Hand-over after the visit to the switch maker

The customer builds a 1U network switch and wants a plug-in fan module for its rear. Three or four stand side by side and draw the hot air out. Fans fail first, and a data centre won't shut a switch down to change one. A technician must swap a module with bare hands in under two minutes, with the switch running and the neighbours in place.

- **Volume and cost:** 200,000 a year; aim for a factory cost of 14 dollars.
- **Air:** each module carries off 100 W at a 15 K rise, against 300 Pa of resistance in the chassis. Air enters at the plug and leaves at the handle. The customer marks that direction with burgundy touch points.
- **Duty:** 20,000 hours, in rooms at 0 to 40 °C.
- **Power:** 12 V, 20 W at most. The host sets and reads the speed. Returns must connect before the supply. Pin assignment is ours.
- **Bay:** 41 mm square. Near the mouth, the left and right walls each have a central recess 15 mm wide, 45 mm from floor to floor. Each recess has a latch hole 6 mm wide, whose outer edge is 92.9 mm from the header's seat.
- **Header:** shrouded, one row of eight 0.64 mm square pins at 2.54 mm pitch, 7.5 mm long, 14.35 mm off the bay's axis. It takes a plug 24 x 6 mm and has three key slots. The module can sit 0.7 mm off line as it arrives.
- **Size:** 150 mm long and 140 g at most.
- **Handling:** push-in force up to 40 N. Release takes no more than 20 N of finger force, wherever the fingers land on the release. A latched module withstands a 40 N pull on its handle.
- **Safety:** a 12 mm test finger can't reach moving parts from the outlet. The outlet is earthed to the bay on all four sides. Plastics are UL 94 V-0; labels and tape are exempt.

**Design reasoning**

**1. What the heat and the swap ask for**

Carrying 100 W at 15 K takes 100 / (1.15 x 1005 x 15) = 5.8 l/s. The air comes from inside the switch, so the module works in air of up to 40 + 15 = 55 °C. The 40 N pull splits into 20 N for each latch and each side of the handle.

**2. Getting 300 Pa through a 41 mm hole**

The bay takes a 40 mm fan. A 10 W motor at 15,800 rpm gives 14.2 l/s free and 330 Pa shut off. On a straight-line curve, that leaves 330 x (1 - 5.8/14.2) = 195 Pa at our flow. One fan could reach 300 Pa at about 18,600 rpm, but that takes some 16 W through one motor, and when it stops the air stops.

I put two fans in series. At 15,800 and 12,200 rpm they would take 10 and 7 W, shut off at 570 Pa together and leave about 337 Pa at 5.8 l/s. That holds only in cooler air. At 55 °C the air is a tenth thinner, so the same heat takes 6.2 l/s and they would give 0.9 x 570 x (1 - 6.2/14.2) = 289 Pa, about 4% too little even before the honeycomb's and the plug's own resistance. So both run 8% faster, at 17,100 and 13,200 rpm. They turn opposite ways, so that the second turns the first one's swirl into pressure.

**3. Two motors on one set of vanes**

The frames stand back to back, 28 mm each, with the motors seated at the joint and the impellers outside. Three webs in each frame, 6 mm deep, line up as fixed vanes. The inlet fan runs at 17,100 / 60 = 285 Hz, and a motor must not rock at that frequency. I estimate its rocking mode at about 410 Hz when hot, still to be tested.

Frames and impellers are PBT-GF30, which stays stiff in warm air. The motors already take 62 g of the 140 g. Die-cast aluminium is 1.7 times as dense as PBT-GF30 and over twice as dense as PC-ABS, so it would use up the reserve. Ball bearings serve the 20,000 hours. The motors are bonded in, so no press force passes through the bearings.

**4. One sheet that guards, earths and latches**

The outlet needs a guard, earth contacts and two latch springs. Separate pieces would mean more tools and more handling, so the cost aim decides for one stamping in hard 301 spring strip, 0.15 mm thick.

- Honeycomb: 4.4 mm cells with 0.6 mm webs, (4.4/5)² = 77% open where the cells are whole.
- Ten fingers stand 41.8 mm across and spring into the 41 mm bay. Each presses with about 3 x 190,000 x 0.0034 x 0.39 / 7.8³ = 1.6 N.
- Two latch leaves, each a ramp with a hood that springs about 1.1 mm into the bay's hole. The hood is two folded flaps, since hard strip would tear if drawn. Its cut edge is square to the pull.

A moulded latch arm 1.2 mm thick in the same 10 mm would strain by 1.5 x 1.2 x 3.1 / 10² = 5.6%, too much for PC-ABS. An arm as long as the handle would strain less, but it would creep under its preload in warm air.

A 7 mm spacer stands between fans and sheet. Without it the honeycomb would be 1.1 mm from the shaft's end.

**5. Latch and handle in the same length**

The plug, fans and levers reach from 79 mm before the fans' outlet face to 54 mm behind it. A separate bail 25 mm deep behind the levers would make 158 mm. Instead, two legs run from the housing to a central grip, and a lever lies over each leg. Pinching the levers against the grip releases the module, and the same hand pulls it out.

Each lever rocks 5° on a heel, 35.7 mm from where its root bears on the leaf: 35.7 x tan 5° = 3.1 mm. The hood, nearer the leaf's root, moves in about 1.8 mm, which leaves 0.7 mm to spare. I estimate 780 MPa in the strip at the stop, to be tested.

A hook holds each lever on a 2 mm bar in the grip. At 20 N the bar sees at most 20 x 5.2 / 4 / 0.785 = 33 MPa. Each leg is weakest beside the hook's slot: 20.9 N on 7 mm² is 3 MPa. PC-ABS yields at about 40 MPa at 55 °C, so it carries both on paper, the bar with about a fifth in hand.

**6. A plug that finds its header**

The tongue's lead-in meets the shroud first. Then funnels 2.3 mm square gather pins up to 0.8 mm off line. Three ribs, grouped to one side, fit the key slots. Their points gather only 0.3 mm, so they start 1.5 mm behind the nose, where the shroud has already lined up the tongue.

Each motor has four leads: 12 V, return, speed command and tachometer. They are crimped straight into eight spring contacts; a circuit board would add a piece and sixteen joints. The returns' springs sit 2.7 mm inside the nose and the others 3.7 mm, so the returns connect 1.0 mm earlier.

The holder also guards the inlet, since the rotors coast for some seconds after the supply parts and a hand can slip off the grip. Seven bars, 1.2 mm wide with gaps of 5.2 mm, cross the whole inlet. Laid on the fan they would be 1.1 mm from the shaft's end, so they stand 3.5 mm off it, which makes 4.6 mm.

**7. Four screws for the whole stack**

Four 3 x 75 screws clamp frames, spacer and sheet to the housing, and all four hold the connector holder with its guard as well. Hollow dowels round some of them locate the pieces. Snap bushes hold the frames together until then, and the screws pass through them.

**Making, at 200,000 a year**

- Housing: PC-ABS V0, injection moulded with slides for the grip.
- Spacer and levers: PC-ABS V0, two-plate moulds, so the lever's hook is formed through an opening above it. Levers are burgundy.
- Frames: PBT-GF30 V0, four slides for the waist.
- Impellers: PBT-GF30 V0, parted along the blades, which must not overlap along the axis.
- Holder: PBT-GF30 V0, with a core blade for each way.
- Snap bushes: PA6 V0, moulded with slides.
- Sheet: progressive die, then multi-slide; bend radius four thicknesses.
- Contacts: phosphor bronze, stamped, folded and gold plated.
- Bought: motors, screws, leads, cloth tape, labels.

**Assembly**

1. Bond each impeller to its motor, balance it, and bond the motor into its frame.
2. Join the frames with four bushes.
3. Crimp the contacts and click them into the holder.
4. Snap the levers on the grip, then slide the sheet on with its leaves under them.
5. Add spacer, fans and holder; tape the leads down.
6. Drive the screws and apply the labels.
7. Test speed, current and latching.

**Check against the brief**

- 100 W against 300 Pa: not shown yet. At 55 °C the fans give 0.9 x 570 x 1.08² x (1 - 6.2/(14.2 x 1.08)) = 356 Pa at 6.2 l/s. That leaves 56 Pa for honeycomb, plug and inlet guard, and for the extra flow that leaks back through the 0.5 mm gap round the module. These losses must be worked out before release, and the gap sealed and the guards opened up if they come to more; whether it is enough is then to be tested.
- 20 W: not certain yet. The motors take about 0.9 x 17 x 1.08³ = 19.3 W at 55 °C. In cooler, denser air they would take up to 17 x 1.08³ = 21.4 W, so the drivers are limited to 11.7 W at the inlet and 8.2 W at the outlet, 19.9 W together, which costs about 2% of the speed there; to be measured. Only 0.1 W is left for the drivers' tolerance, so the motor maker must guarantee these limits as maxima.
- 20,000 hours: to be tested.
- Bay: met across its width and height. The fan body is 40 mm square, 40.2 mm over the tape, and the levers are 44.2 mm across between the recesses' floors. Lengthwise, the hoods' edges stand about 92.1 mm from the plug's nose, so the latch hole's edge at 92.9 mm leaves about 0.8 mm; the tolerances of the whole stack have still to be added up against that.
- 150 mm and 140 g: met, 135 mm and 129 g, which leaves 15 mm and 11 g for the levers' cap.
- Returns first: met, by 1.0 mm.
- Header at 0.7 mm off line: still open. The funnels gather 0.8 mm, but in a 24 mm shroud the nose gathers only 0.5 + 22 x tan 0.6° = 0.73 mm, which leaves nothing for tolerances. Its lead-in must grow, unless the customer's shroud has one of its own. The ribs' points gather (0.8 - 0.2) / 2 = 0.3 mm, and when they reach the key slots the shroud leaves the tongue only 21.5 x tan 0.6° = 0.23 mm of play to each side. The slots are the customer's, so this is to be tested on the header.
- Speed set and read by the host: met, with a lead for each on both motors.
- Air direction and its colour: met; the levers are burgundy.
- Push-in under 40 N: about 15 N estimated; to be tested.
- Release under 20 N anywhere: missed. I estimate 9 N in the middle of the finger dish and 20 N at 6 mm from the heel. The last few millimetres, over the heel, don't release at all. That is the price of a short handle. A cap, snapped over the grip's end once the levers are on, must cover each lever from 8 mm before the heel, where 20 x 6/8 = 15 N is enough. It costs a piece, and the label in the dish gets shorter. Its catch has still to be worked out: the grip's end is short and about 9 mm wide, with a rocking lever above and below it.
- 40 N pull: handle and bars have margin; the hoods' folds and the cap's hold on the grip are to be tested.
- Swap in two minutes: no tools needed; to be timed.
- Test finger at the outlet: met, 4.4 mm cells.
- Earth on four sides: met. But 15.8 mm between the fingers on each latch side has no sure contact, so shielding is to be tested.
- V-0: specified for all the pieces we mould, but the rating depends on thickness. Each grade's UL listing must cover our thinnest walls, such as 0.75 mm in the bushes; to be confirmed for the bought motors and leads too.
- 14 dollars: not costed. The single stamping, the direct crimps and the four shared screws serve it, though screws this long are rolled to order.

Other trade-offs: the inlet guard's bars cost some pressure, and how far they give under a finger is to be tested. The rotors still coast behind them, so a pulled module must be held by its grip. The holder covers about 18% of the inlet ring, and the bars shade about a fifth of the rest. Only the close fit in the bay seals against air leaking back. The motors use all eight pins, so none is left for identification.

To the buyer: the model that follows doesn't yet have the covered lever ends. They hold up its release, and so do the air losses and the plug's lead-in, which are still open.

design.py (build123d, millimetres) builds the pieces and their assembly, and ends with product, the parts list, where each made piece names the folder of its shop programs. Its other words: bodies: what moves as one, the first standing still; joins: how the copies of a body hold; joints: a tree, each at 0 in the pose drawn; flexible: thin and springy; stops: copies that meet at the end of a range; followers: pushed along until they touch; cables: drawn only; order: each copy with the way it comes from, and how far; show: about six seconds of the product at work; stands: false if it is held, hung or bolted down; mounted: what a wall, door or bench holds; set: formed after fitting; part_of: the larger machine; limbs: a latch, tab or flap that bends as part of its piece; yearly: how many are made in a year; spec: the ratings, loads, sizes and flows of such a product; tools: tool points with their payload. Part 1 of 2:

FILE: design.py
"""Hot-swap fan module for a 1U switch: two counter-rotating 40 mm fans, a pinch latch and an eight-way plug."""
from math import atan, cos, degrees, radians, sin, tan

from build123d import *


# x runs with the air, from plug to grip; x = 0 is the outlet face of the fans. Pairs are (x, distance from the axis).
AXIS_Z = 23.6
DRAFT, PLAY = 0.6, 0.2
SLOPE = tan(radians(DRAFT))

# Fan frames: fan 40, holes on a 32 square
FAN, FAN_R, FAN_L, HOLES, HOLE_D = 40, 3.5, 28, 32, 3.5
END_FLANGE, MID_FLANGE, FLANGE_LEAN, PAD_W = 4, 3.5, 0.15, 11
TUBE_R, TUBE_STEP, FLARE_R, FLARE_L = 19.7, 0.4, 20.8, 3
BORE_R, BELL_R, BELL_L = 18.5, 19.3, 2
SEAT_R, SEAT_H, SEAT_WALL, WEBS, WEB_T = 11, 6, 1.2, 3, 1.6
COLLAR_R, RIBS, RIB_T, GATE_WELL = 5.6, 6, 1, 0.6
LEAD_ANGLE, CHANNEL_W, CHANNEL_H, LEAD_HOLE_R = -25, 2.2, 1.8, 7.5
NOTCH_W, SLIT_W, LIP_T = 7, 2.8, 0.9

# Hollow dowels round the screws locate holder, fans, spacer, shield and housing, and key them against a quarter turn
DOWEL_D, DOWEL_BORE, DOWEL_L = 5, 3.2, 1.5

# Snap bushes
BUSH_D, BUSH_BORE, BUSH_HEAD_D, BUSH_HEAD_T = 4.7, 3.2, 7, 1
BARB_D, BARB_L, BUSH_SLIT = 5.8, 2.5, 1.4
BUSH_GRIP = 2 * MID_FLANGE + PLAY

# Motors and impellers, measured outward from where the frames meet
# Spigot and cup are slip fits, bonded with epoxy against their shoulders: no press force passes through the bearings.
SPIGOT_D, SPIGOT_FLAT, BOARD_D, BOARD_T, STATOR_D, SHAFT_D = 8, 3.5, 20, 0.8, 15, 3
CUP_D, LIP_D, LAND_L, CUP_TOP, BOSS_D, MOTOR_GAP = 19.4, 20, 2.8, 25, 9, 0.4
HUB_R, HUB_FOOT, HUB_TOP, HUB_NOSE, HUB_DRAFT = 11.3, SEAT_H + 1.5, CUP_TOP + 1.5, 2, 1.2
PUTTY_POCKETS, PUTTY_AT, PUTTY_D, PUTTY_H = 8, 7, 2.4, 0.6
TIP_GAP, CAMBER, BOND = 0.4, 0.25, 0.12
# Blade section: (share of the chord from the nose, thickness round the hub). Its edges keep the thinnest wall that fills
AEROFOIL = [(0, 1), (0.05, 1.7), (0.15, 2.1), (0.35, 2.1), (0.65, 1.75), (0.9, 1.35), (1, 1)]
INLET_BLADES = (5, 17, 62)  # count, length along the axis, wrap (+ is right-handed)
OUTLET_BLADES = (4, 14, -54)
INLET_RPM, OUTLET_RPM = 17100, 13200

# Spacer
SPACER_L, SPACER_BORE, SPACER_STEP = 7, 37.6, 0.08

# Shield: hard stainless spring strip, bent at four thicknesses
# The bay is 41 square where the fingers rub, and 45 wide at the latch seats
# A run is (bend, straight that follows).
SHIELD_T, SHIELD_R, SHIELD_HALF, PLATE = 0.15, 0.6, 19.4, 38.6
CELL_PITCH, CELL_WEB, GRILLE_R = 5, 0.6, 18.3
FINGER_RUNS = [(84, 7.1), (15, 2.6)]  # the tip stays clear of the housing in the bay
FINGER_W, SIDE_FINGER_W, FINGER_R = 12.2, 11.4, 1.8
FINGER_PITCH, SIDE_FINGER_AT = (PLATE - FINGER_W) / 2, (PLATE - SIDE_FINGER_W) / 2
LEAF_RUNS = [(71, 6.6), (106, 0.8), (-87, 6.4)]
LEAF_W, LEAF_TONGUE_W, LEAF_TONGUE_L, LEAF_PRELOAD = 13.6, 7.6, 5.8, 4
LEAF_ROOT, SLIT_R, LEAF_ROOM = 15.8, 0.5, 0.5  # the leaf is slit free down to its root, and the housing stands back from it
# Hard strip would tear in a drawn hood, so each catch is a hood of two folded flaps
CATCH_AT, CATCH_FOLD, CATCH_RIDGE, CATCH_SPLAY, CATCH_RISE = 2, 4.4, 4.6, 28, 39
CATCH_SLIT, CATCH_NOTCH = 0.3, 1.1

# Housing
DUCT_X = SPACER_L + SHIELD_T
DUCT, DUCT_R, WALL, MOUTH_X, MOUTH_BOW = 39, 2.5, 1.5, 18.5, 3
THROAT_R, THROAT_X, FUNNEL_R, PILOT_D = 19.3, 11.5, 26, 2.5
POCKET_W, LEG_W, LEG_ANGLE, LEG_T, LEG_X, LEG_ROOT_R = 15, 9.4, 17, 2.1, 19, 2
GRIP_X, GRIP_END, GRIP_H, CROTCH_X, EDGE_R = 47, 56, 4.9, 51.8, 0.6
SLOT_X, SLOT_END, SLOT_W = 42.8, 53.6, 5.2
BAR_X, BAR_D = 50, 2
BAR_Z = GRIP_H - BAR_D / 2
LEDGE_X, LEDGE_Z, LEDGE_L, LEDGE_T = 18.3, 18.4, 2.4, 1
GRILLE_Z = GRIP_H + (GRIP_X - DUCT_X) * tan(radians(LEG_ANGLE)) - LEG_T

# Levers
LEVER_W, LEVER_T, LEVER_CORNER, LEVER_EDGE = 13, 3.6, 2.5, 1.1
LEVER_ROOT, LEVER_KNEE, LEVER_MID, LEVER_TIP = (17, 22.1), (25, 20.1), (40, 12.9), (54, 9.2)
WINDOW_X, WINDOW_L, WINDOW_W = 19, 3.5, 8.6
DISH_AT, DISH_L, DISH_W, DISH_DEPTH, DISH_FLARE = 0.52, 25, 7.6, 1.1, 40
HOOK_W, HOOK_T, POST_T, HOOK_BARB, HOOK_WINDOW_W = 4.6, 1.9, 2.3, 0.8, 5.8
HOOK_POST, HOOK_NOSE = BAR_X - BAR_D / 2 - PLAY, BAR_X + (BAR_D + PLAY) / 2 + 0.9
HOOK_TOE = GRIP_H - BAR_D - PLAY
HEEL_X, HEEL_R, HEEL_W = 53, 0.8, 8  # the lever rocks on a heel beyond the end of its dish
PIVOT = (HEEL_X, GRIP_H + HEEL_R)
# Each catch engages its seat by 1.15, and the pinch draws it in by 1.85.
BEAR_X, STOP_X, STOP_T, PINCH = 17.3, 24.5, 1.5, 5
LUG_W, LUG_T = 0.9, 1.1

# Connector holder: mates with a shrouded 1 x 8 header of 2.54 pitch, slotted for the key ribs, pins 0.64 square and 7.5 long
# The module floats 0.7 at its nose in the bay; the tongue's lead-in finds the shroud first, and the funnels then gather 0.8.
HOLDER_X = -2 * FAN_L
HOLDER_L, HOLDER_Y, GUSSET_H, EAR_FLOOR, HEAD_BORE = 6, 12.2, 5.5, 2, 5.8
TONGUE_L, TONGUE_W, TONGUE_TOP, SHOULDER_L, SHOULDER_W, LEAD_IN = 23, 24, 18.2, 10, 26, 0.5
WAYS, PITCH = 8, 2.54
WAY_W, WAY_L, WAY_FLOOR, WAY_ROOF, WAY_WALL = 1.53, 10, 13.95, 17.05, 1
NOSE_T, FUNNEL, PIN_HOLE, GROOVE_H = 1.2, 2.3, 0.8, 0.35
WAY_END = NOSE_T - TONGUE_L
KEY_RIBS, KEY_T, KEY_H, KEY_L = (0, -2 * PITCH, -4 * PITCH), 0.8, 1.3, 7
KEY_BACK = 1.5  # the ribs start behind the nose's lead-in, so that the shroud lines up the tongue before they reach their slots
STAY_Z, STAY_L, STAY_H = 8.5, 11.5, 2
LOCK_L, LOCK_W = 3.4, 1
GUARD_T, GUARD_W, GUARD_PITCH = 2.5, 1.2, 6.38  # bars of the inlet's finger guard, flush with the holder's front

# Contacts: spring-temper strip folded to an S, whose bow rests, preloaded, on both edges of the pin's groove
# The pin lifts the bow by 0.3, and by 0.45 at the top of its hole. The returns' bows lie further forward, so they make first and break last.
CONTACT_T, CONTACT_R, CONTACT_W, CONTACT_L = 0.2, 0.4, 1.4, 14
CONTACT_FOLD, CONTACT_BEAM, CONTACT_PRELOAD, STAGGER, RETURN_WAYS = 4.1, 3.3, 1, 1, (1, 5)
CONTACT_X, CONTACT_Y = HOLDER_X + WAY_END + CONTACT_R + CONTACT_T + 0.05, WAY_ROOF - CONTACT_T / 2
LANCE_AT, LANCE_L, LANCE_W, LANCE_RISE = 0.3, 2.3, 0.6, 13
# Crimps on conductor and insulation: (distance from the tail's end, length, height when closed, bore across and high, open wing)
CRIMPS = [(2.2, 2, 0.55, (0.5, 0.15), 0.25), (0, 1.4, 1.2, (1, 0.8), 0.7)]

# Screws, leads, tape and labels
SCREW_L, SHANK_D = 75, 2.65
SCREW_D, THREAD_L, HEAD_D, HEAD_H = 3, 14, 5.4, 2
LEAD_D, TAPE_X, TAPE_W, TAPE_T, LABEL_T = 0.8, -50, 18, 0.2, 0.1
TYPE_LABEL, MARK_LABEL, ORIGIN_LABEL, SERIAL_LABEL = (32, 6.5, 0.6), (6.5, 6.5, 0.6), (6, 32, 0.6), (26, 8, 3)  # along x, across, corner
LEVER_LABEL = (26.5, 7.8)
TYPE_X, MARK_X, SERIAL_X = -19.3, (-46.7, -39.2), -14.5

CORNERS = [(y * HOLES / 2, z * HOLES / 2) for y in (1, -1) for z in (1, -1)]
PLUG_CORNERS, DIAGONAL = CORNERS[:2], CORNERS[::3]
WAY_Z = [(i - (WAYS - 1) / 2) * PITCH for i in range(WAYS)]


def polar(r, angle):
    return r * cos(radians(angle)), r * sin(radians(angle))


def leg(x):
    """Height of a leg's outer face above the axis."""
    return GRIP_H + (GRIP_X - x) * tan(radians(LEG_ANGLE))


def strip(start, first, runs, radius, thickness):
    """Section of a bent strip that sets out along +y; positive bends turn toward +x."""
    with BuildSketch() as section:
        with BuildLine():
            end = Line((start[0], start[1] - first), start)
            for bend, straight in runs:
                end = JernArc(end @ 1, end % 1, radius + thickness / 2, -bend)
                end = Line(end @ 1, end @ 1 + (end % 1) * straight)
        trace(line_width=thickness)
    return section.sketch


def tube_radii(way):
    """Outside of a frame's tube at its joint face and at its far end: the upstream half is the thicker."""
    return (TUBE_R + TUBE_STEP, TUBE_R)[::way]


def dowel():
    """Stands on z = 0"""
    with BuildPart() as ring:
        with BuildSketch():
            Circle(DOWEL_D / 2)
            Circle(DOWEL_BORE / 2, mode=Mode.SUBTRACT)
        extrude(amount=DOWEL_L)
        chamfer(ring.faces().sort_by(Axis.Z)[-1].outer_wire().edges(), 0.3)
    return ring.part


def waist(way):
    """The four hollow corners between a frame's flanges."""
    (inner, outer), end, reach = tube_radii(way), FAN_L - END_FLANGE, 29
    root = [(MID_FLANGE, FLARE_R), (MID_FLANGE + FLARE_L, inner)] if way > 0 else [(MID_FLANGE, inner)]
    with BuildPart() as hollow:
        with BuildSketch():
            Polygon(*[(way * x, r) for x, r in [
                *root, (FAN_L / 2, inner), (FAN_L / 2, outer), (end - FLARE_L, outer),
                (end, FLARE_R), (end + FLANGE_LEAN, reach), (MID_FLANGE - FLANGE_LEAN, reach)]], align=None)
        revolve(axis=Axis.X)
        with BuildSketch(Plane.YZ.offset(way * MID_FLANGE)):  # the flare is flat beside each bush
            Circle(FLARE_R + 1)
            Rectangle(2 * inner + 0.1, 2 * inner + 0.1, rotation=45, mode=Mode.SUBTRACT)
        extrude(amount=way * FLARE_L)
        Box(2 * FAN_L, PAD_W, 2 * FAN, mode=Mode.SUBTRACT)
        Box(2 * FAN_L, 2 * FAN, PAD_W, mode=Mode.SUBTRACT)
    return hollow.part


def motor_seat(way):
    """Ribbed cup on three deep webs; its collar takes the motor's spigot, and the wide web the leads"""
    top, out, spoke = Plane.YZ.offset(way * SEAT_H), (way, 0, 0), (Align.MIN, Align.CENTER)
    with BuildPart() as seat:
        with BuildSketch(top):
            with PolarLocations(0, WEBS, LEAD_ANGLE):
                Rectangle(BORE_R + 0.5, WEB_T, align=spoke)
            Rectangle(BORE_R + 0.5, CHANNEL_W + 2.2, rotation=LEAD_ANGLE, align=spoke)
            Circle(SEAT_R)
        extrude(amount=SEAT_H, dir=(-way, 0, 0), taper=DRAFT)
        with BuildSketch(Plane.YZ):  # pockets between the ribs, and in the wide web
            Circle(SEAT_R - SEAT_WALL)
            Circle(COLLAR_R, mode=Mode.SUBTRACT)
            with Locations(PolarLocations(0, RIBS, LEAD_ANGLE).local_locations[1:]):
                Rectangle(SEAT_R, RIB_T, align=spoke, mode=Mode.SUBTRACT)
            with Locations(polar(SEAT_R, LEAD_ANGLE)):
                Rectangle(BORE_R - SEAT_R, CHANNEL_W, rotation=LEAD_ANGLE, align=spoke)
        extrude(amount=SEAT_H - SEAT_WALL, dir=out, taper=DRAFT, mode=Mode.SUBTRACT)
        with BuildSketch(Plane.YZ):  # collar and ribs stand back, so that the gate's stub clears the other frame
            Circle(SEAT_R - SEAT_WALL + 0.15)
        extrude(amount=GATE_WELL, dir=out, mode=Mode.SUBTRACT)
        with BuildSketch(top):  # socket with a flat, and the leads' hole
            Circle((SPIGOT_D + BOND) / 2)
            with Locations((-SPIGOT_FLAT - BOND / 2, 0)):
                Rectangle(1, SPIGOT_D, align=(Align.MAX, Align.CENTER), mode=Mode.SUBTRACT)
            with Locations(polar(LEAD_HOLE_R, LEAD_ANGLE)):
                Circle(CHANNEL_W * 0.7)
        extrude(amount=-way * SEAT_H, mode=Mode.SUBTRACT)
    return seat.part


def make_frame(way):
    """Fan frame from the joint face outward; way is -1 for the inlet and 1 for the outlet."""
    end = Plane.YZ.offset(way * FAN_L)
    with BuildPart() as frame:
        with BuildSketch(Plane.YZ):
            RectangleRounded(FAN, FAN, FAN_R)
        extrude(amount=way * FAN_L)
        add(waist(way), mode=Mode.SUBTRACT)
        with BuildSketch():  # bore and bell mouth
            Polygon(*[(way * x, r) for x, r in [
                (0, 0), (0, BORE_R + SLOPE * SEAT_H), (SEAT_H, BORE_R), (FAN_L - BELL_L, BORE_R + SLOPE * (FAN_L - BELL_L - SEAT_H)),
                (FAN_L, BELL_R), (FAN_L, 0)]], align=None)
        revolve(axis=Axis.X, mode=Mode.SUBTRACT)
        add(motor_seat(way))
        with BuildSketch(Plane.YZ):  # the leads' channel
            with Locations(polar(FAN / 2 - 3, LEAD_ANGLE)):
                Rectangle(FAN / 2 - 2, CHANNEL_W + 0.1, rotation=LEAD_ANGLE)
        extrude(amount=way * CHANNEL_H, mode=Mode.SUBTRACT)
        with BuildSketch(Plane.YZ):  # middle flange: holes for the bushes, notch for the leads
            with Locations((FAN / 2, -(PAD_W + NOTCH_W) / 2)):
                Rectangle(FAN / 2, NOTCH_W)
            Circle(tube_radii(way)[0], mode=Mode.SUBTRACT)
            with Locations(CORNERS):
                Circle((BUSH_D + PLAY) / 2)
        extrude(amount=way * (MID_FLANGE + FLARE_L), mode=Mode.SUBTRACT)
        with BuildSketch(end):  # end flange: the leads slip through a slit and lie under a lip
            with Locations((FAN / 2 - LIP_T, -PAD_W / 2)):
                Rectangle(FAN / 4, NOTCH_W, align=Align.MAX)
            with Locations((FAN / 2, -(PAD_W + SLIT_W) / 2)):
                Rectangle(FAN / 4, SLIT_W)
            Circle(TUBE_R + TUBE_STEP, mode=Mode.SUBTRACT)
            with Locations(CORNERS):
                Circle(HOLE_D / 2)
        extrude(amount=-way * (END_FLANGE + FLARE_L), mode=Mode.SUBTRACT)
        with BuildSketch(end):  # seats for the dowels
            with Locations(PLUG_CORNERS):
                Circle((DOWEL_D + PLAY) / 2)
        extrude(amount=-way * (DOWEL_L + PLAY), mode=Mode.SUBTRACT)
    return frame.part


def make_inlet_frame():
    return make_frame(-1)


def make_outlet_frame():
    return make_frame(1)


def make_bush():
    """Hollow snap rivet that holds the two frames together; z = 0 is under its head."""
    grip, r = BUSH_GRIP, BUSH_D / 2
    with BuildPart() as bush:
        with BuildSketch(Plane.XZ):
            Polygon((BUSH_BORE / 2, -BUSH_HEAD_T), (BUSH_HEAD_D / 2, -BUSH_HEAD_T), (BUSH_HEAD_D / 2, 0), (r, 0), (r, grip),
                    (BARB_D / 2, grip), (BARB_D / 2, grip + 0.8), (r, grip + BARB_L), (BUSH_BORE / 2, grip + BARB_L), align=None)
        revolve(axis=Axis.Z)
        with BuildSketch(Plane.XY.offset(grip)):  # the barb stands out only across the slit, where the legs can give
            Rectangle(BUSH_HEAD_D, BUSH_HEAD_D)
            SlotOverall(BARB_D + 0.02, BUSH_D + 0.02, rotation=90, mode=Mode.SUBTRACT)
        extrude(amount=BARB_L, mode=Mode.SUBTRACT)
        split(bisect_by=Plane.YZ.offset(-r - 0.05))  # flat toward the fan's tube
        Box(BUSH_HEAD_D, BUSH_SLIT, grip + BARB_L, align=(Align.CENTER, Align.CENTER, Align.MIN), mode=Mode.SUBTRACT)
    return bush.part


def make_stator():
    """Fixed part of the motor: bearing tube with a spigot, driver board and wound core"""
    with BuildPart() as stator:
        with BuildSketch(Plane.XZ):
            top = CUP_TOP - 2
            Polygon((0, GATE_WELL), (SPIGOT_D / 2 - 0.3, GATE_WELL), (SPIGOT_D / 2, GATE_WELL + 0.3), (SPIGOT_D / 2, SEAT_H),
                    (BOARD_D / 2, SEAT_H), (BOARD_D / 2, SEAT_H + BOARD_T), (STATOR_D / 2, SEAT_H + BOARD_T), (STATOR_D / 2, top),
                    (SHAFT_D / 2 + 0.02, top), (SHAFT_D / 2 + 0.02, 2), (0, 2), align=None)
        revolve(axis=Axis.Z)
        with Locations((0, -SPIGOT_FLAT, 0)):  # flat that takes the motor's torque
            Box(SPIGOT_D, 1, SEAT_H, align=(Align.CENTER, Align.MAX, Align.MIN), mode=Mode.SUBTRACT)
    return stator.part


def make_rotor():
    """Turning part of the motor: magnet cup, shaft, and a brass boss whose knurl keys the epoxy."""
    with BuildPart() as rotor:
        with BuildSketch(Plane.XZ):
            bore, foot = STATOR_D / 2 + MOTOR_GAP, HUB_FOOT + 0.5
            Polygon((0, 2.1), (SHAFT_D / 2, 2.1), (SHAFT_D / 2, CUP_TOP - 1), (bore, CUP_TOP - 1), (bore, foot), (LIP_D / 2, foot),
                    (LIP_D / 2, HUB_FOOT + LAND_L), (CUP_D / 2, foot + LAND_L), (CUP_D / 2, CUP_TOP), (BOSS_D / 2, CUP_TOP),
                    (BOSS_D / 2, HUB_TOP), (SHAFT_D / 2, HUB_TOP), (SHAFT_D / 2, HUB_TOP + 0.4), (0, HUB_TOP + 0.4), align=None)
        revolve(axis=Axis.Z)
        with Locations((0, 0, HUB_TOP)), PolarLocations((BOSS_D + SHAFT_D) / 4, 4):  # staking marks
            Hole(0.9, 0.3)
    return rotor.part


def blade_stations(blades, way):
    """(height, angle, thickness) along a blade; it lies flattest at its nose, which meets the air from -x."""
    _, length, wrap = blades
    shares = sorted((chord if way > 0 else 1 - chord, thick) for chord, thick in AEROFOIL)
    return [(HUB_FOOT + s * length, wrap * (s + way * CAMBER * s * (1 - s)), thick) for s, thick in shares]


def under_blade(blades, way):
    """The room that a blade shades when seen along the axis."""
    stations = blade_stations(blades, way)
    top, last, thick = stations[-1]
    with BuildPart() as shade:
        for height, angle, _ in stations:
            clear = (thick / 2 + 0.05 + SLOPE * (top - height)) * (1 if last > 0 else -1)
            back = [tuple(Vector(r, clear).rotate(Axis.Z, last))[:2] for r in (FAN * 0.6, HUB_R - 2)]
            with BuildSketch(Plane.XY.offset(height)):
                Polygon(polar(HUB_R - 2, angle), polar(FAN * 0.6, angle), *back, align=None)
        loft()
    return shade.part

def make_impeller(blades, way):
    """Aerofoil blades on a hub that is centred on both ends of the rotor's cup and bonded to it"""
    tip, lean = BORE_R - TIP_GAP, tan(radians(HUB_DRAFT))
    lip, cup, boss, draw = (LIP_D + BOND) / 2, (CUP_D + BOND) / 2, (BOSS_D + PLAY) / 2, SLOPE * LAND_L
    with BuildPart() as blade:
        for height, angle, thick in blade_stations(blades, way):
            with BuildSketch(Plane.XY.offset(height)):
                Rectangle(BORE_R + 1, thick, rotation=angle, align=(Align.MIN, Align.CENTER))
        loft()
        Cylinder(tip, 2 * FAN_L, mode=Mode.INTERSECT)
        reverse = Cone(HUB_R, HUB_R + lean * HUB_TOP, HUB_TOP, align=(Align.CENTER, Align.CENTER, Align.MIN), mode=Mode.PRIVATE)
        add(under_blade(blades, way) & reverse)  # under a blade the hub is drafted the other way
        Cylinder(HUB_R - 0.6, 2 * FAN_L, mode=Mode.SUBTRACT)
    with BuildPart() as impeller:
        with BuildSketch(Plane.XZ) as hub:
            Polygon((lip + draw, HUB_FOOT), (HUB_R, HUB_FOOT), (HUB_R - lean * (HUB_TOP - HUB_FOOT), HUB_TOP), (boss, HUB_TOP),
                    (boss, CUP_TOP), (cup, CUP_TOP), (cup + draw, CUP_TOP - LAND_L), (lip, HUB_FOOT + LAND_L), align=None)
            fillet(hub.vertices().group_by(Axis.Y)[-1].sort_by(Axis.X)[-1], HUB_NOSE)
        revolve(axis=Axis.Z)
        with Locations((0, 0, HUB_TOP)), PolarLocations(PUTTY_AT, PUTTY_POCKETS):  # pockets for balancing putty
            Hole(PUTTY_D / 2, PUTTY_H)
        with PolarLocations(0, blades[0]):
            add(blade.part)
    return impeller.part


def make_inlet_impeller():
    return make_impeller(INLET_BLADES, -1)


def make_outlet_impeller():
    return make_impeller(OUTLET_BLADES, 1)

def make_spacer():
    """Keeps the honeycomb away from the blades; drafted both ways from its parting line."""
    with BuildPart() as spacer:
        for way, size in ((-1, FAN), (1, FAN - 2 * SPACER_STEP)):
            with BuildSketch(Plane.YZ.offset(SPACER_L / 2)):
                RectangleRounded(size, size, FAN_R)
            extrude(amount=SPACER_L / 2, dir=(way, 0, 0), taper=DRAFT)
            with BuildSketch(Plane.YZ.offset(SPACER_L / 2 * (1 + way))):
                Circle(SPACER_BORE / 2)
                if way > 0:  # flats that back the roots of the latch leaves
                    Rectangle(FAN, 2 * GRILLE_Z, mode=Mode.INTERSECT)
                with Locations(CORNERS):
                    Circle(DOWEL_BORE / 2)
            extrude(amount=SPACER_L / 2, dir=(-way, 0, 0), taper=1, mode=Mode.SUBTRACT)
        with BuildSketch(Plane.YZ, Plane.YZ.offset(SPACER_L)):  # the corners are cored from both faces
            with Locations([(y * s, z * t) for y, z in CORNERS for s, t in ((0.72, 1.1), (1.1, 0.72))]):
                Circle(1.2)
        extrude(amount=(SPACER_L - WALL) / 2, both=True, mode=Mode.SUBTRACT)
        with Locations([Plane((0, y, z), z_dir=(-1, 0, 0)) for y, z in PLUG_CORNERS]):
            add(dowel())
        with BuildSketch(Plane.YZ.offset(SPACER_L)):  # seats for the housing's dowels
            with Locations(DIAGONAL):
                Circle((DOWEL_D + PLAY) / 2)
        extrude(amount=-DOWEL_L - PLAY, mode=Mode.SUBTRACT)
    return spacer.part


def honeycomb():
    """The cells, cut off at the duct's throat and at the latch pockets."""
    grid = [(row * CELL_PITCH * cos(radians(30)), (i + (row + 1) % 2 / 2) * CELL_PITCH) for row in range(-4, 5) for i in range(-4, 5)]
    with BuildSketch() as field:
        with Locations(grid):
            RegularPolygon((CELL_PITCH - CELL_WEB) / 2, 6, major_radius=False)
        RegularPolygon(GRILLE_R, 12, major_radius=False, rotation=15, mode=Mode.INTERSECT)
        Rectangle(FAN, 2 * GRILLE_Z, mode=Mode.INTERSECT)
    return field.faces().filter_by(lambda cell: cell.area > CELL_PITCH)


def make_finger(width):
    """EMI finger that leans out to rub the bay's wall."""
    with BuildPart() as finger:
        with BuildSketch():
            add(strip((SHIELD_T / 2, SHIELD_HALF), 0.5, FINGER_RUNS, SHIELD_R, SHIELD_T))
        extrude(amount=width / 2, both=True)
        fillet(finger.edges().filter_by(lambda e: abs(e.length - SHIELD_T) < 1e-4).group_by(Axis.X)[-1], FINGER_R)
    return finger.part


def catch_fold():
    """Both ends of the line where a flap's fold begins, along the ramp and across it, and the fold's direction."""
    along = Vector(polar(1, CATCH_SPLAY))
    start = Vector(CATCH_AT, CATCH_SLIT / 2) + Vector(polar(radians(CATCH_RISE) * (SHIELD_R + SHIELD_T / 2), CATCH_SPLAY + 90))
    return start, start + along * CATCH_FOLD, along


def make_flap():
    """Half of a catch's hood; its fold begins on the x axis, and its free end is square to the pull."""
    fold = Axis((0, 0, SHIELD_R), (-1, 0, 0))
    with BuildPart() as flap:
        with BuildSketch(Plane.XZ):
            Rectangle(CATCH_FOLD, SHIELD_T, align=(Align.MIN, Align.MAX))
        revolve(axis=fold, revolution_arc=CATCH_RISE)
        with BuildSketch(Pos(0, 0, SHIELD_R) * Rot(-CATCH_RISE, 0, 0) * Pos(0, 0, -SHIELD_R - SHIELD_T)):
            Polygon((0, 0), polar(CATCH_RIDGE, -CATCH_SPLAY), (CATCH_FOLD, 0), align=None)
        extrude(amount=SHIELD_T)
    return flap.part


def make_leaf():
    """Latch leaf: a ramp with a hooded catch, a step, and the tongue on which the lever bears."""
    lean, outside = 90 - LEAF_RUNS[0][0], SHIELD_R + SHIELD_T
    ramp = Pos(outside, SHIELD_HALF) * Rot(0, 0, lean) * Pos(0, outside) * Rot(-90, 0, 0)
    start, end, along = catch_fold()
    with BuildPart() as leaf:
        with BuildSketch():
            add(strip((SHIELD_T / 2, SHIELD_HALF), 0.5, LEAF_RUNS, SHIELD_R, SHIELD_T))
        extrude(amount=LEAF_W / 2, both=True)
        shoulder = leaf.part.bounding_box().max.X - LEAF_TONGUE_L
        with Locations((shoulder, FAN / 2, -(LEAF_TONGUE_W + LEAF_W) / 2)):
            Box(LEAF_W, LEAF_W, LEAF_W, align=(Align.MIN, Align.CENTER, Align.CENTER), mode=Mode.SUBTRACT)
        with BuildSketch(ramp * Pos(0, 0, -CATCH_NOTCH)):  # the flaps' opening runs on through the crest
            nose, heel = start - along * CATCH_SLIT, end + along * CATCH_SLIT
            Polygon((nose.X, 0), (FAN / 4, 0), (FAN / 4, heel.Y), (heel.X, heel.Y), (nose.X, nose.Y), align=None)
        extrude(amount=2 * CATCH_NOTCH, mode=Mode.SUBTRACT)
        add(ramp * Pos(start) * Rot(0, 0, CATCH_SPLAY) * make_flap())
        split(bisect_by=Plane.XY, keep=Keep.BOTTOM)
        mirror(about=Plane.XY)
    return leaf.part


def make_shield():
    """Honeycomb, ten fingers and both latch leaves in one stamping."""
    with BuildPart() as shield:
        with BuildSketch(Plane.YZ):
            Rectangle(PLATE, PLATE)
            add(honeycomb(), mode=Mode.SUBTRACT)
            with Locations(CORNERS):
                Circle(HOLE_D / 2, mode=Mode.SUBTRACT)
            with Locations(DIAGONAL):
                Circle((DOWEL_D + PLAY) / 2, mode=Mode.SUBTRACT)
            slit = PLATE / 2 - SIDE_FINGER_W - LEAF_W / 2
            with GridLocations(LEAF_W + slit, PLATE, 2, 2):
                RectangleRounded(slit, PLATE - 2 * LEAF_ROOT, SLIT_R, mode=Mode.SUBTRACT)
        extrude(amount=SHIELD_T)
        with Locations(*[Rot(turn, 0, 0) * Pos(0, 0, i * FINGER_PITCH) for turn in (0, 180) for i in (-1, 0, 1)]):
            add(make_finger(FINGER_W))
        with Locations(*[Rot(turn, 0, 0) * Pos(0, 0, i * SIDE_FINGER_AT) for turn in (90, 270) for i in (-1, 1)]):
            add(make_finger(SIDE_FINGER_W))
        with Locations(Rot(90, 0, 0), Rot(270, 0, 0)):
            add(make_leaf())
    return shield.part


def behind_ledges():
    """Room behind the ledges, where the levers' lugs drop in, and before the leaves' roots"""
    with BuildPart() as room:
        with BuildSketch(Plane.YZ.offset(LEDGE_X)):
            with GridLocations(0, 2 * LEDGE_Z + FAN / 10, 1, 2):
                Rectangle(POCKET_W + 0.3, FAN / 10)
        extrude(amount=DUCT_X - LEDGE_X, taper=-DRAFT)
        with BuildSketch(Plane.YZ.offset(DUCT_X)):
            with GridLocations(0, 2 * LEAF_ROOT + FAN / 10, 1, 2):
                Rectangle(POCKET_W + 0.3, FAN / 10)
        extrude(amount=LEAF_ROOM)
    return room.part


def make_housing():
    """Duct with a pocket for each latch; the pockets' floors run on as legs that meet in the grip."""
    rear, depth = Plane.YZ.offset(DUCT_X), MOUTH_X + MOUTH_BOW - DUCT_X + 1
    with BuildPart() as bore:
        with BuildSketch(rear):
            RectangleRounded(DUCT - 2 * WALL - 0.4, DUCT - 2 * WALL - 0.4, 1)
        extrude(amount=depth, taper=-DRAFT)
        with BuildSketch():
            Polygon((DUCT_X, 0), (DUCT_X, THROAT_R), (THROAT_X, THROAT_R + 0.1), (MOUTH_X, FUNNEL_R), (GRIP_X, FUNNEL_R), (GRIP_X, 0), align=None)
        revolve(axis=Axis.X, mode=Mode.INTERSECT)
    with BuildPart() as duct:
        with BuildSketch(rear):
            RectangleRounded(DUCT, DUCT, DUCT_R)
        extrude(amount=depth, taper=DRAFT)
        add(bore.part, mode=Mode.SUBTRACT)
        for grow, sunk, mode in ((WALL + 0.2, LEG_T, Mode.ADD), (0, 0, Mode.SUBTRACT)):
            for side in (1, -1):
                for x, spread in ((DUCT_X, 0), (DUCT_X + depth, SLOPE * depth * (-1 if grow else 1))):
                    with BuildSketch(Plane.YZ.offset(x)) as pocket:
                        half, top = POCKET_W / 2 + grow + spread, DUCT / 2 + (-1 if grow else 1)
                        Polygon(*[(y, side * z) for y, z in [(-half, leg(x) - sunk), (half, leg(x) - sunk), (half, top), (-half, top)]], align=None)
                        fillet(pocket.vertices().sort_by(lambda v: abs(v.Y))[:2], 0.8 + grow * 0.6)
                loft(mode=mode)
        with BuildSketch():  # bowed mouth
            with BuildLine():
                bow = ThreePointArc((MOUTH_X, -FAN / 2), (MOUTH_X + MOUTH_BOW, 0), (MOUTH_X, FAN / 2))
                Polyline(bow @ 1, (0, FAN / 2), (0, -FAN / 2), bow @ 0)
            make_face()
        extrude(amount=FAN, both=True, mode=Mode.INTERSECT)
        rim = duct.faces().sort_by(lambda f: f.center().X)[-8:].filter_by(GeomType.CYLINDER).sort_by(SortBy.AREA)[-1]
        fillet(rim.edges(), 0.5)
        with Locations((LEG_X, 0, 0)):  # the pockets' floors end short of the mouth
            Box(FAN, DUCT / 2, 2 * (leg(LEG_X) + 1), align=(Align.MIN, Align.CENTER, Align.CENTER), mode=Mode.SUBTRACT)
    with BuildPart() as handle:
        root, spread = LEG_X - 1, LEG_W / 2 + LEG_ROOT_R + 0.05
        with BuildSketch(Plane.XZ) as side:
            upper = [(CROTCH_X, GRIP_H - LEG_T - (CROTCH_X - GRIP_X) * tan(radians(LEG_ANGLE))), (root, leg(root) - LEG_T),
                     (root, leg(root)), (GRIP_X, GRIP_H), (GRIP_END, GRIP_H)]
            Polygon(*upper, *[(x, -z) for x, z in upper[::-1]], align=None)
            tips = side.vertices().group_by(Axis.X)
            fillet(tips[-1] + tips[-2], 1)
            fillet(side.vertices().group_by(Axis.X)[1], 10)
        extrude(amount=LEG_W, both=True)
        with BuildSketch() as plan:
            half = [(root, spread), (LEG_X, spread), (LEG_X, LEG_W / 2), (GRIP_END + 1, LEG_W / 2 - SLOPE * (GRIP_END - LEG_X))]
            Polygon(*half, *[(x, -y) for x, y in half[::-1]], align=None)
            fillet(plan.vertices().group_by(Axis.X)[1].sort_by(Axis.Y)[1:3], LEG_ROOT_R)
        extrude(amount=FAN, both=True, mode=Mode.INTERSECT)
        cheeks = handle.faces().filter_by(lambda f: abs(f.normal_at().Y) > 0.1 and f.center().X > LEG_X)
        seams = cheeks.edges().filter_by(Axis.Z).filter_by(lambda e: e.center().X < GRIP_X)
        fillet(cheeks.edges().filter_by(lambda e: e.center().X > LEG_X + 0.1) - seams, EDGE_R)
    with BuildPart() as slot:  # takes the levers' hooks, and leaves a bar on each side
        with BuildSketch(Plane.YZ.offset(SLOT_X)):
            Rectangle(SLOT_W, FAN / 2)
        extrude(amount=SLOT_END - SLOT_X, taper=DRAFT)
        with BuildSketch(Plane.XZ):
            for up in (1, -1):
                with Locations((BAR_X, up * BAR_Z)):
                    Circle(BAR_D / 2)
                with Locations((BAR_X + BAR_D / 4, up * (BAR_Z - BAR_D / 4))):
                    Rectangle(BAR_D / 2, BAR_D / 2)
        extrude(amount=SLOT_W, both=True, mode=Mode.SUBTRACT)
    with BuildPart() as housing:
        add(duct.part)
        add(handle.part)
        add(slot.part, mode=Mode.SUBTRACT)
        add(behind_ledges(), mode=Mode.SUBTRACT)
        with BuildSketch(Plane.YZ.offset(LEDGE_X)):  # ledges that end the levers' return
            with GridLocations(LEVER_W + 2 * PLAY + WALL, 2 * LEDGE_Z + LEDGE_T, 2, 2):
                Rectangle(WALL, LEDGE_T)
        extrude(amount=LEDGE_L)
        with BuildSketch(rear):
            with Locations(CORNERS):
                Circle(PILOT_D / 2)
        extrude(amount=depth, taper=DRAFT, mode=Mode.SUBTRACT)
        with BuildSketch(rear):  # lead-in for the screws
            with Locations(CORNERS):
                Circle(DOWEL_BORE / 2)
        extrude(amount=1, taper=30, mode=Mode.SUBTRACT)
        with Locations([Plane((DUCT_X, y, z), z_dir=(-1, 0, 0)) for y, z in DIAGONAL]):
            add(dowel())
    return housing.part


def lever_band(top, bottom):
    """Side view of the lever's hollow stretch between two depths under its face."""
    face = Edge.make_three_point_arc(LEVER_KNEE, LEVER_MID, LEVER_TIP)
    with BuildSketch() as band:
        with Locations(face.arc_center):
            Circle(face.radius + bottom)
            Circle(face.radius + top, mode=Mode.SUBTRACT)
    return band.sketch


def dish_plane():
    """Lies along the finger dish, at its floor."""
    face = Edge.make_three_point_arc(LEVER_KNEE, LEVER_MID, LEVER_TIP)
    middle, along = face @ DISH_AT, face % DISH_AT
    return Plane((middle.X, 0, middle.Y), x_dir=(along.X, 0, along.Y), z_dir=(-along.Y, 0, along.X)).offset(-DISH_DEPTH)


def make_lever():
    """Rocks on its heel, hooked round the bar in the grip; its root rides on the latch leaf and presses it in."""
    leaf_top = make_leaf().vertices().group_by(Axis.X)[-1].sort_by(Axis.Y)[-1].Y
    front, low = WINDOW_X + WINDOW_L, FAN / 4
    with BuildPart() as dish:
        with BuildSketch(dish_plane().offset(-0.2)):
            SlotOverall(DISH_L, DISH_W)
        extrude(amount=LEVER_T, taper=-DISH_FLARE)
        with BuildSketch(Plane.XZ):
            add(lever_band(-1, DISH_DEPTH))
        extrude(amount=LEVER_W, both=True, mode=Mode.INTERSECT)
    with BuildPart() as lever:
        with BuildSketch(Plane.XZ):
            with BuildLine():
                for sunk in (0, LEVER_T):
                    root, knee, mid, tip = [(x, z - sunk) for x, z in (LEVER_ROOT, LEVER_KNEE, LEVER_MID, LEVER_TIP)]
                    face = ThreePointArc(knee, mid, tip)
                    TangentArc(knee, root, tangent=-(face % 0))
                Line(root, LEVER_ROOT)
                Line(tip, LEVER_TIP)
            make_face()
        extrude(amount=LEVER_W / 2, both=True)
        fillet(lever.edges().filter_by(Axis.Z).group_by(Axis.X)[-1], LEVER_CORNER)
        fillet(lever.edges().filter_by(GeomType.LINE, reverse=True) + lever.edges().filter_by(Axis.Y).group_by(Axis.X)[-1], LEVER_EDGE)
        add(dish.part, mode=Mode.SUBTRACT)
        with BuildSketch(Plane.XZ):  # the root thins out to an edge that bears on the leaf
            Polygon((BEAR_X - 1, leaf_top + 1), (BEAR_X - 1, low), (WINDOW_X + 1, low), (WINDOW_X, leaf_top), (BEAR_X, leaf_top), align=None)
        extrude(amount=LEVER_W, both=True, mode=Mode.SUBTRACT)
        with BuildSketch(Plane.XZ):  # window, and the channel in which the leaf's tongue slides
            Polygon((BEAR_X, low), (front + 2, low), (front + 1.3, leaf_top - 1.3), (front, leaf_top - 0.4), (front, FAN), (WINDOW_X, FAN),
                    (WINDOW_X, leaf_top + 0.4), (BEAR_X, leaf_top), align=None)
        extrude(amount=WINDOW_W / 2, both=True, mode=Mode.SUBTRACT)
        with BuildSketch(Plane.XZ):  # stop that meets the leg at the end of the pinch
            a, b = [(Vector(x, leg(x)) - Vector(PIVOT)).rotate(Axis.Z, -PINCH) + Vector(PIVOT) for x in (STOP_X, STOP_X + STOP_T)]
            Polygon((a.X, a.Y), (b.X, b.Y), (b.X + 0.2, b.Y + LEVER_T), (a.X - 0.2, a.Y + LEVER_T), align=None)
        extrude(amount=HOOK_W / 2, both=True)
        with BuildSketch(Plane.YZ.offset(LEDGE_X + PLAY)):  # feet, whose lugs lie under the housing's ledges
            inner, outer, sole = WINDOW_W / 2, LEVER_W / 2, LEDGE_Z - LUG_T
            Polygon((inner, sole), (outer + LUG_W, sole), (outer + LUG_W, LEDGE_Z), (outer, LEDGE_Z), (outer, leaf_top), (inner, leaf_top), align=None)
            mirror(about=Plane.YZ)
        extrude(amount=LEDGE_L)
        with BuildSketch(Plane.XZ):  # heel that rocks on the grip
            SlotCenterPoint((HEEL_X, PIVOT[1] + HEEL_R / 2), PIVOT, 2 * HEEL_R)
        extrude(amount=HEEL_W / 2, both=True)
        with BuildSketch(Plane.XY.offset(HOOK_TOE)):  # opening over the hook, mostly under the label
            with Locations((HOOK_POST, 0)):
                Rectangle(HOOK_NOSE - HOOK_POST, HOOK_WINDOW_W, align=(Align.MIN, Align.CENTER))
        extrude(amount=LEVER_W, taper=-DRAFT, mode=Mode.SUBTRACT)
        with BuildSketch(Plane.XZ):  # hook that snaps round the bar
            top, sole, barb = GRIP_H + LEVER_T - 0.8, HOOK_TOE - HOOK_T, BAR_X + (BAR_D + PLAY) / 2
            Polygon((HOOK_POST - POST_T, sole), (HOOK_NOSE, sole), (HOOK_NOSE, HOOK_TOE), (barb + 0.2, HOOK_TOE + HOOK_BARB),
                    (barb, HOOK_TOE + HOOK_BARB), (barb, HOOK_TOE), (HOOK_POST, HOOK_TOE),
                    (HOOK_POST - SLOPE * (top - HOOK_TOE), top), (HOOK_POST - POST_T - 0.2, top), align=None)
        extrude(amount=HOOK_W / 2, both=True)
    return lever.part


def inlet_guard():
    """Seven bars across the inlet, and ears for the two screws at their far end; x = 0 lies on the fan."""
    with BuildPart() as guard:
        with BuildSketch(Plane.YZ.offset(GUARD_T - HOLDER_L)):
            RectangleRounded(FAN - 0.5, FAN - 0.5, FAN_R)
        extrude(amount=GUARD_T, dir=(-1, 0, 0), taper=DRAFT)
        with BuildSketch(Plane.YZ.offset(-HOLDER_L)):  # gaps between the bars
            with Locations([(GUARD_W + 0.25 - FAN / 2, (i + 0.5) * GUARD_PITCH) for i in range(-3, 3)]):
                Rectangle(FAN, GUARD_PITCH - GUARD_W, align=(Align.MIN, Align.CENTER))
        extrude(amount=HOLDER_L, taper=DRAFT, mode=Mode.SUBTRACT)
        with BuildSketch(Plane.YZ):
            with Locations(CORNERS[2:]):
                Circle((FAN - HOLES) / 2)
        extrude(amount=HOLDER_L, dir=(-1, 0, 0), taper=DRAFT)
    return guard.part

def make_holder():
    """Plug body: a bar with two screw ears, the inlet's finger guard, and a keyed tongue with a way for each contact; x = 0 lies on the fan."""
    middle, thick = (HOLDER_Y + TONGUE_TOP) / 2, TONGUE_TOP - HOLDER_Y
    with BuildPart() as holder:
        with BuildSketch(Plane.YZ) as bar:
            with Locations((HOLDER_Y, 0)):
                Rectangle(FAN / 2 - HOLDER_Y, FAN, align=(Align.MIN, Align.CENTER))
            fillet(bar.vertices().group_by(Axis.X)[-1], FAN_R)
        extrude(amount=HOLDER_L, dir=(-1, 0, 0), taper=DRAFT)
        for width, length in ((SHOULDER_W, SHOULDER_L), (TONGUE_W, TONGUE_L - 2 * LEAD_IN)):
            with BuildSketch(Plane.YZ):
                with Locations((middle, 0)):
                    Rectangle(thick, width)
            extrude(amount=length, dir=(-1, 0, 0), taper=DRAFT)
        extrude(holder.faces().sort_by(Axis.X)[0], amount=2 * LEAD_IN, taper=degrees(atan(1 / 2)))  # lead-in all round the nose
        with BuildSketch(Plane.XZ.offset(-TONGUE_TOP)):  # key ribs with pointed ends
            with Locations([(KEY_BACK - TONGUE_L, z) for z in KEY_RIBS]):
                half = [(0, KEY_T / 8), (2, KEY_T / 2), (KEY_L, KEY_T / 2)]
                Polygon(*[(x, -z) for x, z in half], *half[::-1], align=None)
        extrude(amount=KEY_H, both=True)
        with BuildSketch(*[Plane.XY.offset(z * (FAN / 2 - WALL / 2 - 0.1)) for z in (1, -1)]):  # gussets under the ears
            # square, so that no undercut is left below the guard's outer bars
            Polygon((0, HOLDER_Y + 1), (0.5 - HOLDER_L, HOLDER_Y + 1), (0.5 - HOLDER_L, HOLDER_Y - GUSSET_H), (0, HOLDER_Y - GUSSET_H), align=None)
        extrude(amount=WALL / 2, both=True)
        with BuildSketch(Plane.XY.offset(STAY_Z), Plane.XY.offset(-STAY_Z)):  # stays under the tongue
            Polygon((0, HOLDER_Y + 0.5), (-STAY_L, HOLDER_Y + 0.5), (STAY_H - STAY_L, HOLDER_Y - STAY_H + 0.2), (0, HOLDER_Y - STAY_H), align=None)
        extrude(amount=WAY_WALL / 2, both=True)
        add(inlet_guard())
        with BuildSketch():  # bevel beside the fan's pad
            Polygon((0, FAN / 2), (-WALL, FAN / 2), (0, FAN / 2 - 0.5), align=None)
        extrude(amount=PAD_W / 2, both=True, mode=Mode.SUBTRACT)
        floor = HOLDER_Y + WAY_WALL
        for top, width, length in ((FAN / 2 - WAY_WALL, TONGUE_W, HOLDER_L - WAY_WALL), (WAY_ROOF + 0.25, TONGUE_W - 2 * WAY_WALL, -WAY_END - WAY_L)):
            with BuildSketch(Plane.YZ):  # pocket that keeps leads and crimps out of the air stream
                with Locations((floor, 0)):
                    Rectangle(top - floor, width, align=(Align.MIN, Align.CENTER))
            extrude(amount=length, dir=(-1, 0, 0), taper=DRAFT, mode=Mode.SUBTRACT)
        for bottom, width in ((WAY_FLOOR + GROOVE_H, WAY_W), (WAY_FLOOR, PIN_HOLE)):
            with BuildSketch(Plane.YZ.offset(WAY_END)):  # ways, each with a groove for its pin
                with Locations([(bottom, z) for z in WAY_Z]):
                    Rectangle(WAY_ROOF - bottom, width, align=(Align.MIN, Align.CENTER))
            extrude(amount=WAY_L, taper=-DRAFT, mode=Mode.SUBTRACT)
        with BuildSketch(Plane.YZ.offset(-TONGUE_L)):  # funnels that lay the pins in the grooves
            with Locations([(WAY_FLOOR + PIN_HOLE / 2, z) for z in WAY_Z]):
                Rectangle(FUNNEL, FUNNEL)
        extrude(amount=NOSE_T, taper=degrees(atan((FUNNEL - PIN_HOLE) / 2 / NOSE_T)), mode=Mode.SUBTRACT)
        with Locations([(WAY_END, middle, z) for z in WAY_Z]):  # windows for the lances
            Box(LOCK_L, thick / 2, LOCK_W, align=(Align.MIN, Align.MIN, Align.CENTER), mode=Mode.SUBTRACT)
        with Locations([Plane((-HOLDER_L, y, z), z_dir=(-1, 0, 0)) for y, z in CORNERS]):
            CounterBoreHole(DOWEL_BORE / 2, HEAD_BORE / 2, HOLDER_L - EAR_FLOOR, HOLDER_L)
        with Locations([Plane((0, y, z), z_dir=(1, 0, 0)) for y, z in PLUG_CORNERS]):
            add(dowel())
    return holder.part


def contact_runs(setback):
    """Nose, middle leg, rear fold, beam, bow and flare."""
    return [(-180, CONTACT_FOLD + setback), (170, CONTACT_BEAM), (50, 0.9)]


def make_contact(setback=STAGGER, crimped=True):
    """Crimp terminal with a locking lance and a folded spring"""
    with BuildPart() as contact:
        with BuildSketch():
            add(strip((0, 0), CONTACT_L, contact_runs(setback), CONTACT_R, CONTACT_T))
        extrude(amount=CONTACT_W / 2, both=True)
        with Locations((0, -LANCE_AT, 0)):
            Box(2 * CONTACT_T, LANCE_L, LANCE_W, align=(Align.CENTER, Align.MAX, Align.CENTER), mode=Mode.SUBTRACT)
        with BuildSketch(Plane.XY.offset(-LANCE_W / 2 + 0.01)):
            add(Pos(0, -LANCE_AT) * Rot(0, 0, 180) * strip((0, 0), 0.2, [(-LANCE_RISE, LANCE_L - radians(LANCE_RISE) * (CONTACT_R + CONTACT_T / 2))], CONTACT_R, CONTACT_T))
        extrude(amount=LANCE_W - 0.02)
        for at, length, height, (across, high), wing in CRIMPS:
            with BuildSketch(Plane.XZ.offset(CONTACT_L - at)) as barrel:
                if crimped:
                    with Locations((CONTACT_T / 2, 0)):
                        Rectangle(height, CONTACT_W, align=(Align.MAX, Align.CENTER))
                    fillet(barrel.vertices().group_by(Axis.X)[0], height / 2)
                    with Locations(((CONTACT_T - height) / 2, 0)):
                        SlotOverall(across, high, rotation=90, mode=Mode.SUBTRACT)
                else:
                    add(strip((0, CONTACT_W / 2), CONTACT_W / 2, [(-90, wing)], CONTACT_R, CONTACT_T))
                    mirror(about=Plane.XZ)
            extrude(amount=-length)
    return contact.part


def make_return_contact():
    return make_contact(0)

def make_screw():
    """Thread-forming screw for plastics; the plain shank is the rolling blank."""
    with BuildPart() as screw:
        Cylinder(HEAD_D / 2, HEAD_H, align=(Align.CENTER, Align.CENTER, Align.MIN))
        fillet(screw.edges().sort_by(Axis.Z)[-1], 1)
        with BuildSketch(Plane.XY.offset(HEAD_H)):
            RegularPolygon(1, 6, major_radius=False)
        extrude(amount=-1.4, mode=Mode.SUBTRACT)
        Cylinder(SHANK_D / 2, SCREW_L, align=(Align.CENTER, Align.CENTER, Align.MAX))
        with Locations((0, 0, -SCREW_L)):
            Cylinder(SCREW_D / 2, THREAD_L, align=(Align.CENTER, Align.CENTER, Align.MIN))
        fillet(screw.edges().sort_by(Axis.Z)[0], 1)
    return screw.part


def make_tape():
    """Cloth tape across one side of the inlet frame, over the leads."""
    tube = TUBE_R + TUBE_STEP
    with BuildPart() as tape:
        for grow, mode in ((TAPE_T, Mode.ADD), (0, Mode.SUBTRACT)):
            r, pad = tube + grow, (FAN / 2 + grow, PAD_W / 2 + grow)
            with BuildSketch(Plane.YZ):
                Circle(r)
                Polygon((0, 0), polar(r, -42), polar(r + 2 * LEAD_D, -35), polar(r + 2 * LEAD_D, -26), (pad[0], -pad[1]), pad, polar(r, 30), align=None)
                with Locations((PAD_W / 2 + 0.1, 0)):
                    Rectangle(FAN / 2 - PAD_W / 2 - 0.1 + grow, 2 * FAN, align=(Align.MIN, Align.CENTER), mode=Mode.INTERSECT)
            extrude(amount=TAPE_W, mode=mode)
    return tape.part


def make_label(length, width, corner):
    with BuildPart() as label:
        with BuildSketch():
            RectangleRounded(length, width, corner)
        extrude(amount=LABEL_T)
    return label.part


def make_lever_label():
    with BuildPart() as label:
        with BuildSketch(dish_plane().offset(-1)):
            SlotOverall(*LEVER_LABEL)
        extrude(amount=LEVER_T)
        with BuildSketch(Plane.XZ):
            add(lever_band(DISH_DEPTH - LABEL_T, DISH_DEPTH))
        extrude(amount=LEVER_W, both=True, mode=Mode.INTERSECT)
    return label.part


def lead(i):
    """From a motor's board through the wide web, then under the tape and the flange's lip to the crimps of the contact in way i."""
    way, row, side = (-1 if i < 4 else 1), i % 4 // 2, (i % 2 - 0.5) * LEAD_D
    out, tube = polar(1, LEAD_ANGLE), TUBE_R + TUBE_STEP + LEAD_D / 2
    in_web = lambda x, r: [way * x - FAN_L, r * out[0] - side * out[1], AXIS_Z + r * out[1] + side * out[0]]
    y, z = polar(tube, -34.5 + 2.3 * i) if i < 5 else polar(tube + 0.7, -45 + 2.3 * i)
    depth, tail, back = (row + 0.55) * LEAD_D, CONTACT_Y - (CONTACT_T + LEAD_D) / 2, [-1, 0, 0]
    return [["frame", in_web(SEAT_H, LEAD_HOLE_R + (0.5 - row) * LEAD_D), [-way, 0, 0]],
            ["frame", in_web(depth, SEAT_R - 1), [0, *out]],
            ["frame", in_web(depth, TUBE_R - 0.5), [0, *out]],
            ["frame", [TAPE_X + TAPE_W, y, AXIS_Z + z], back],
            ["frame", [HOLDER_X + 1, y, AXIS_Z + z], back],
            ["frame", [HOLDER_X - HOLDER_L / 2, tail - 0.5, AXIS_Z + (z + WAY_Z[i]) / 2], [-HOLDER_L, 0, WAY_Z[i] - z]],
            *[["frame", [CONTACT_X + CONTACT_L - lap, tail, AXIS_Z + WAY_Z[i]], back] for lap in (-1, CRIMPS[0][0])]]


if __name__ == "__main__":
    axis = Location((0, 0, AXIS_Z))
    joint = axis * Pos(-FAN_L, 0, 0)
    inlet, outlet = joint * Rot(0, -90, 0), joint * Rot(0, 90, 0)
    stator, rotor, lever, bush, screw, contact = make_stator(), make_rotor(), make_lever(), make_bush(), make_screw(), make_contact()
    mark, return_contact = make_label(*MARK_LABEL), make_return_contact()
    ways = [axis * Pos(CONTACT_X, CONTACT_Y, z) * Rot(0, 0, 90) for z in WAY_Z]
    assembly = Compound(children=[
        axis * make_housing(),  # Housing-1
        axis * Pos(SPACER_L, 0, 0) * make_shield(),  # Shield-1
        axis * make_spacer(),  # Spacer-1
        axis * lever,  # Lever-1
        axis * Rot(180, 0, 0) * lever,  # Lever-2
        joint * make_inlet_frame(),  # Inlet frame-1
        joint * make_outlet_frame(),  # Outlet frame-1
        *[joint * Plane((-MID_FLANGE, y, z), (0, y, z), (1, 0, 0)).location * bush for y, z in CORNERS],  # Snap bush
        inlet * stator,  # Inlet stator-1
        inlet * rotor,  # Inlet rotor-1
        inlet * make_inlet_impeller(),  # Inlet impeller-1
        outlet * stator,  # Outlet stator-1
        outlet * rotor,  # Outlet rotor-1
        outlet * make_outlet_impeller(),  # Outlet impeller-1
        axis * Pos(HOLDER_X, 0, 0) * make_holder(),  # Connector holder-1
        *[ways[i] * contact for i in range(WAYS) if i not in RETURN_WAYS],  # Contact
        *[ways[i] * return_contact for i in RETURN_WAYS],  # Return contact
        *[axis * Pos(HOLDER_X - EAR_FLOOR, y, z) * Rot(0, -90, 0) * screw for y, z in CORNERS],  # Screw
        axis * Pos(TAPE_X, 0, 0) * make_tape(),  # Tape-1
        axis * Pos(TYPE_X, 0, FAN / 2) * make_label(*TYPE_LABEL),  # Type label-1
        *[axis * Pos(x, 0, FAN / 2) * mark for x in MARK_X],  # Mark label
        axis * Pos(SPACER_L / 2, 0, FAN / 2) * make_label(*ORIGIN_LABEL),  # Origin label-1
        axis * Pos(SERIAL_X, FAN / 2, 0) * Rot(-90, 0, 0) * make_label(*SERIAL_LABEL),  # Serial label-1
        axis * make_lever_label(),  # Lever label-1
    ])

# Flow and pressure are those of each motor with its impeller; the two work in series, so the module gives 32 CFM or 665 Pa
# The watts are the limits set in the drivers, which hold the two motors together to 20 W in cool, dense air.
MOTOR = "brushless, driver limited to the rated power, PWM and tachometer, ball bearings, keyed spigot, knurled boss"
INLET_MOTOR = f"inlet fan motor 12 V 11.7 W {INLET_RPM} rpm 32 CFM 385 Pa, {MOTOR}"
OUTLET_MOTOR = f"outlet fan motor 12 V 8.2 W {OUTLET_RPM} rpm 32 CFM 280 Pa, {MOTOR}"
SIDES = (("upper", "Lever-1", 1), ("lower", "Lever-2", -1))
LABELS = [("Type label-1", "Outlet frame-1"), ("Mark label-1", "Inlet frame-1"), ("Mark label-2", "Inlet frame-1"),
          ("Origin label-1", "Spacer-1"), ("Serial label-1", "Outlet frame-1"), ("Lever label-1", "Lever-1")]
CONTACTS = [f"Contact-{i + 1}" for i in range(WAYS - len(RETURN_WAYS))] + ["Return contact-1", "Return contact-2"]
GREY, BLACK = "#3a3f47 plastic", "#1c1d20 plastic"
product = {
    "name": "Hot-swap counter-rotating fan module, 40 mm",
    "yearly": 200000,
    "part_of": "1U network switch", "stands": False,
    "mounted": ["Shield-1"],  # the bay holds the fingers and the catches
